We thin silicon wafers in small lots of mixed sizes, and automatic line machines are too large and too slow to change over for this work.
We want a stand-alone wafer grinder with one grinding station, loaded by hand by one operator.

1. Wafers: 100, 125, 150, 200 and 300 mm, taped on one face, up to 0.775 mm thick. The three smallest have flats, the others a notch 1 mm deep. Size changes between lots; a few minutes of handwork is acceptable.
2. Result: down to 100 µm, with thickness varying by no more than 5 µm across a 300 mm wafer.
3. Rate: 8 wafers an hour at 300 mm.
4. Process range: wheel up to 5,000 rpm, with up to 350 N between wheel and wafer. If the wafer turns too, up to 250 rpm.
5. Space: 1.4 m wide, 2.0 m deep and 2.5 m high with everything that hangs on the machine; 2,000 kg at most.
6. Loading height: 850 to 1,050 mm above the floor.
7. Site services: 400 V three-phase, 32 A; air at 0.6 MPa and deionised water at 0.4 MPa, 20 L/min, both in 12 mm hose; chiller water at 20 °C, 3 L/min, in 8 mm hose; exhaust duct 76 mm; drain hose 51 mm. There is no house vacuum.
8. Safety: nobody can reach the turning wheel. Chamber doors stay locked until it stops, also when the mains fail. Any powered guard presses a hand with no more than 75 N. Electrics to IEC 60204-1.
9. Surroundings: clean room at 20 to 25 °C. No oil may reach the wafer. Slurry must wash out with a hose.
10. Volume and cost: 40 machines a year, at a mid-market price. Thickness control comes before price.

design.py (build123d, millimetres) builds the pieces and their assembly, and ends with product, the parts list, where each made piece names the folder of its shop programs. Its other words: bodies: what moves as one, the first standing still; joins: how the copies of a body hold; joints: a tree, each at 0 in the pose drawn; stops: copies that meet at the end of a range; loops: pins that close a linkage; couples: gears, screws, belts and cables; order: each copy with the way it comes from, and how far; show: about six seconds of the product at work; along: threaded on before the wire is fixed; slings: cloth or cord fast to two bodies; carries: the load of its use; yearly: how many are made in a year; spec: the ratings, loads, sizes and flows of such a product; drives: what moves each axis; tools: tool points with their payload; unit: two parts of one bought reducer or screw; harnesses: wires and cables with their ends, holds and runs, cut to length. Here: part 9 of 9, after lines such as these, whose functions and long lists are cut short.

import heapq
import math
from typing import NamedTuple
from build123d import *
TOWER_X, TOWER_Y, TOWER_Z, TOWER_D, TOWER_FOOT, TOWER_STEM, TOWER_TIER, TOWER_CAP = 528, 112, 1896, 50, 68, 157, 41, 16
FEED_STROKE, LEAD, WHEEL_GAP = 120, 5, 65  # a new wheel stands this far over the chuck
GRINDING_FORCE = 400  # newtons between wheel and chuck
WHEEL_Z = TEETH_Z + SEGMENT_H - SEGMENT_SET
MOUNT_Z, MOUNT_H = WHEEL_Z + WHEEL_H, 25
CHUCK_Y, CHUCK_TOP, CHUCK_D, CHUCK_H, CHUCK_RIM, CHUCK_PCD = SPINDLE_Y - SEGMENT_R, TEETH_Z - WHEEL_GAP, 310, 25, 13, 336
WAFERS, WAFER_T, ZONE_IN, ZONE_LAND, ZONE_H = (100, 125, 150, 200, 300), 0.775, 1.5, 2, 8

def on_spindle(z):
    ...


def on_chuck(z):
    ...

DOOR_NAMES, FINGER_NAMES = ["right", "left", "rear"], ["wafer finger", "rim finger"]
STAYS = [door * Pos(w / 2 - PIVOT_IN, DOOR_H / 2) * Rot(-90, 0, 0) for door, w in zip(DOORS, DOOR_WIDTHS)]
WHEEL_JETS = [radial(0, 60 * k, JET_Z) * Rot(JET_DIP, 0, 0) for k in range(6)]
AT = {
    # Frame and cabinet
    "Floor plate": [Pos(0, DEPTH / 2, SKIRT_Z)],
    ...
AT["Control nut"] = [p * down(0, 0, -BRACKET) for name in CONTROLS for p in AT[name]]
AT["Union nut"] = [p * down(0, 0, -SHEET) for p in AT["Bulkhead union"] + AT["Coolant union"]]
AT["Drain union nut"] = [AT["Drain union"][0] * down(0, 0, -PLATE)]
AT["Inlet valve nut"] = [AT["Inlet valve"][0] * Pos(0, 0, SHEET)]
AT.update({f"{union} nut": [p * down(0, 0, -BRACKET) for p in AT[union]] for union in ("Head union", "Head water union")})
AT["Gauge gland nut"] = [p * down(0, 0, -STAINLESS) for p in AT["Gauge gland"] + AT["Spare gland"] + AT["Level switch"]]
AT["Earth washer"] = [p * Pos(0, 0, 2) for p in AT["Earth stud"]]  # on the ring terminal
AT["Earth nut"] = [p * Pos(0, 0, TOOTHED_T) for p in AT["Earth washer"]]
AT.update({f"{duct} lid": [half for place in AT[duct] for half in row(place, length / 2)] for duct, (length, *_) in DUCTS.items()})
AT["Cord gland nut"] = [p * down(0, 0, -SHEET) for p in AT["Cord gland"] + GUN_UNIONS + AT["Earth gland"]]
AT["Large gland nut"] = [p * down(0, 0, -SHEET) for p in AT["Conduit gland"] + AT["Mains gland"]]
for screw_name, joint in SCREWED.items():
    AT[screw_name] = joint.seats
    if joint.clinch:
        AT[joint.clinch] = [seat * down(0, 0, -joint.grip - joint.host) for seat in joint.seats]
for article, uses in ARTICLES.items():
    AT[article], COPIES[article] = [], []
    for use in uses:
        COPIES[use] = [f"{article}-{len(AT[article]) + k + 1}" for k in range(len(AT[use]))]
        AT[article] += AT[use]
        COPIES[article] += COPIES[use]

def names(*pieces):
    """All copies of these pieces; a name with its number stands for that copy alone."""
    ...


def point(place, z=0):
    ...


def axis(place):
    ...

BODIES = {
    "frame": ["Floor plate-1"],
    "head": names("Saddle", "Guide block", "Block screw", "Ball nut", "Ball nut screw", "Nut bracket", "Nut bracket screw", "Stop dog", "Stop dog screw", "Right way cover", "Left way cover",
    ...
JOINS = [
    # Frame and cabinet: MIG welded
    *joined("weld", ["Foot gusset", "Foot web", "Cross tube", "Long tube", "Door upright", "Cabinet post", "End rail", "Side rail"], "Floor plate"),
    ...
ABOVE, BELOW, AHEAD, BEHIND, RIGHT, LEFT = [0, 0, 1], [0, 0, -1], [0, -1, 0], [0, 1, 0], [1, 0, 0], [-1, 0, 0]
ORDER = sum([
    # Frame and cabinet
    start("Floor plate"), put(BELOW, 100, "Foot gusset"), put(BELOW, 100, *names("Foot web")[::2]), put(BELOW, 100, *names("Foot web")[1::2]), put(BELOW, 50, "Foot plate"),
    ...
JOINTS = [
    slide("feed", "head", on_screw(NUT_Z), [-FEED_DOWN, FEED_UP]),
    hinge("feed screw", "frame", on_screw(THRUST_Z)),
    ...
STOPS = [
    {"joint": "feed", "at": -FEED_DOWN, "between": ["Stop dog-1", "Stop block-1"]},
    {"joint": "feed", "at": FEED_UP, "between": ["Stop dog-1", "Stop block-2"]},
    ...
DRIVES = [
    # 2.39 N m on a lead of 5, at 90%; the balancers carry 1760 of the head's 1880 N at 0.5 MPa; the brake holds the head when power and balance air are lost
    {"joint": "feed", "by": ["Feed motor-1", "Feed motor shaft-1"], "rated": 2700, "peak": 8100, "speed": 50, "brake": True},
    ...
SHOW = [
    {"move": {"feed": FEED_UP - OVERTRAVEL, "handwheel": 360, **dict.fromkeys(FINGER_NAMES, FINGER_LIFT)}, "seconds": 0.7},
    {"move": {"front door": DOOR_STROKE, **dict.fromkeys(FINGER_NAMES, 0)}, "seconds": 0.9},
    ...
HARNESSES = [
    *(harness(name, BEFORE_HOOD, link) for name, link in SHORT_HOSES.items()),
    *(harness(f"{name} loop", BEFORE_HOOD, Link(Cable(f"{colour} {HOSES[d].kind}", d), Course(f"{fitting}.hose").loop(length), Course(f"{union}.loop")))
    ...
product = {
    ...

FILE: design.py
    "bodies": BODIES,
    "joins": JOINS,
    "joints": JOINTS,
    "stops": STOPS,
    "loops": [{"type": "slot", "between": [f"{door} door", f"{door} stay"], "at": point(slider), "axis": axis(stay), "along": list(Plane(stay).x_dir)}
              for door, slider, stay in zip(DOOR_NAMES, AT["Stay slider"], STAYS)],
    "couples": [
        {"follows": "feed screw", "drive": "feed", "ratio": -360 / LEAD, "between": ["Ball screw-1", "Ball nut-1"], "unit": True},
        {"follows": "chuck motor", "drive": "chuck", "between": ["Motor pulley-1", "Chuck pulley-1"], "belt": "Chuck belt-1"},
    ],
    "slings": [[bellows, "frame", "head"] for bellows in names("Way bellows")],
    "drives": DRIVES,
    "tools": [{"on": "Chuck body-1", "at": point(on_chuck(CHUCK_TOP)), "payload_kg": 0.5}],  # a wafer bonded to its carrier
    "carries": [{"on": ["Chuck body-1"], "newtons": GRINDING_FORCE}],
    # Supplies
    #   400 V three-phase, 17 A: site cable 4 x 4, isolator, main breaker 25 A, mains filter, two contactors in series, breakers of inverter and servo drives
    #   24 V, 10 A: power supply ahead of the contactors; three breakers of 4 A for interface board, controls and safety circuit
    #   the buffer module keeps safety relay, contactors and the drives' controls alive for 15 s without mains
    #   earth: the site cable's core, and Site earth straight to the earth bar
    #   5 V, 0.3 A: from the touch panel to the reader, and from each drive to its encoder
    # Motors
    #   wheel, 11 A, with encoder and thermistor: spindle inverter; Wheel motor and Wheel encoder through the conduit; Braking to its resistor
    #   feed, 2 A, with encoder and brake: servo drive 1; Feed motor and Feed encoder through the conduit
    #   chuck, 3.5 A, with encoder: servo drive 2; Chuck motor, under the bed
    # Valves, lamps and fan
    #   air valves for door, balancers, fingers, ejector, release and gun: input output module 1; Right field loom
    #   four water valves, 0.25 A each: board J4 to J7; Right field loom
    #   inlet valve and vacuum valve, 0.25 A each: the controller's own outputs; Right field loom. Leak, full tub, stop button or power loss shuts the inlet
    #   tower, 0.2 A: board J8; Signal tower. Chamber lamp, 0.5 A, and filter fan, 1.1 A: board J9 and J10; Left field loom
    # Sensors and controls
    #   air, vacuum, water and coolant switches: board J11 to J14; level switch: input output module 2; Right field loom
    #   lower limit, home and upper limit: board J15 to J17; leak sensor: input output module 1; Left field loom
    #   gauge heads: gauge amplifier; Gauge head 1 and 2. Handwheel: controller; Pendant. Buttons and reader: touch panel; their own leads
    # Safety
    #   stop button, two guard locks and three door sensors: inputs 1 to 6 of the safety relay; both field looms
    #   the relay has the drives brake, then takes their torque off and drops both contactors; bearing air and vacuum stay on
    "harnesses": HARNESSES,
    "order": ORDER,
    "show": SHOW,
    "spec": {
        "size": [None, None, TOWER_Z + TOWER_STEM + 3 * TOWER_TIER + TOWER_CAP],
        "grams": 1_700_000,
        "volts": 400,
        "watts": 7500,
        "rpm": 6000,
        "bar": 6,
        "mbar": 200,
        "wafer": WAFERS[-1],
        "range_c": [20, 25],
        "meets": ["deionised water"],
        "loads": [
            {"on": "Wheel body-1", "newtons": GRINDING_FORCE, "way": ABOVE, "at": point(on_chuck(WHEEL_Z))},
            *({"joint": drive["joint"], "newton_metres": drive["rated"]} for drive in DRIVES if drive["joint"] in ("wheel", "chuck")),
            *({"in": vessel, "bar": bar} for vessel, bar in (("Spindle housing-1", 6), ("Table housing-1", 6), ("Water manifold-1", 4), ("Cooling jacket-1", 3))),
        ],
        "flows": [
            {"of": "water", "bar": 4, "in": point(AT["Wheel union"][0], 74), "out": point(on_spindle(MOUNT_Z) * WHEEL_JETS[0], 16), "open": {}, "bore": 3},
            {"of": "water", "bar": 3, "in": point(AT["Spindle elbow"][0], 8), "out": point(AT["Spindle elbow"][1], 8), "open": {}, "bore": 4},
        ],
        "mates": [["Chuck body-1", "wafer chuck 300", point(on_chuck(CHUCK_TOP)), ABOVE]],
    },
}
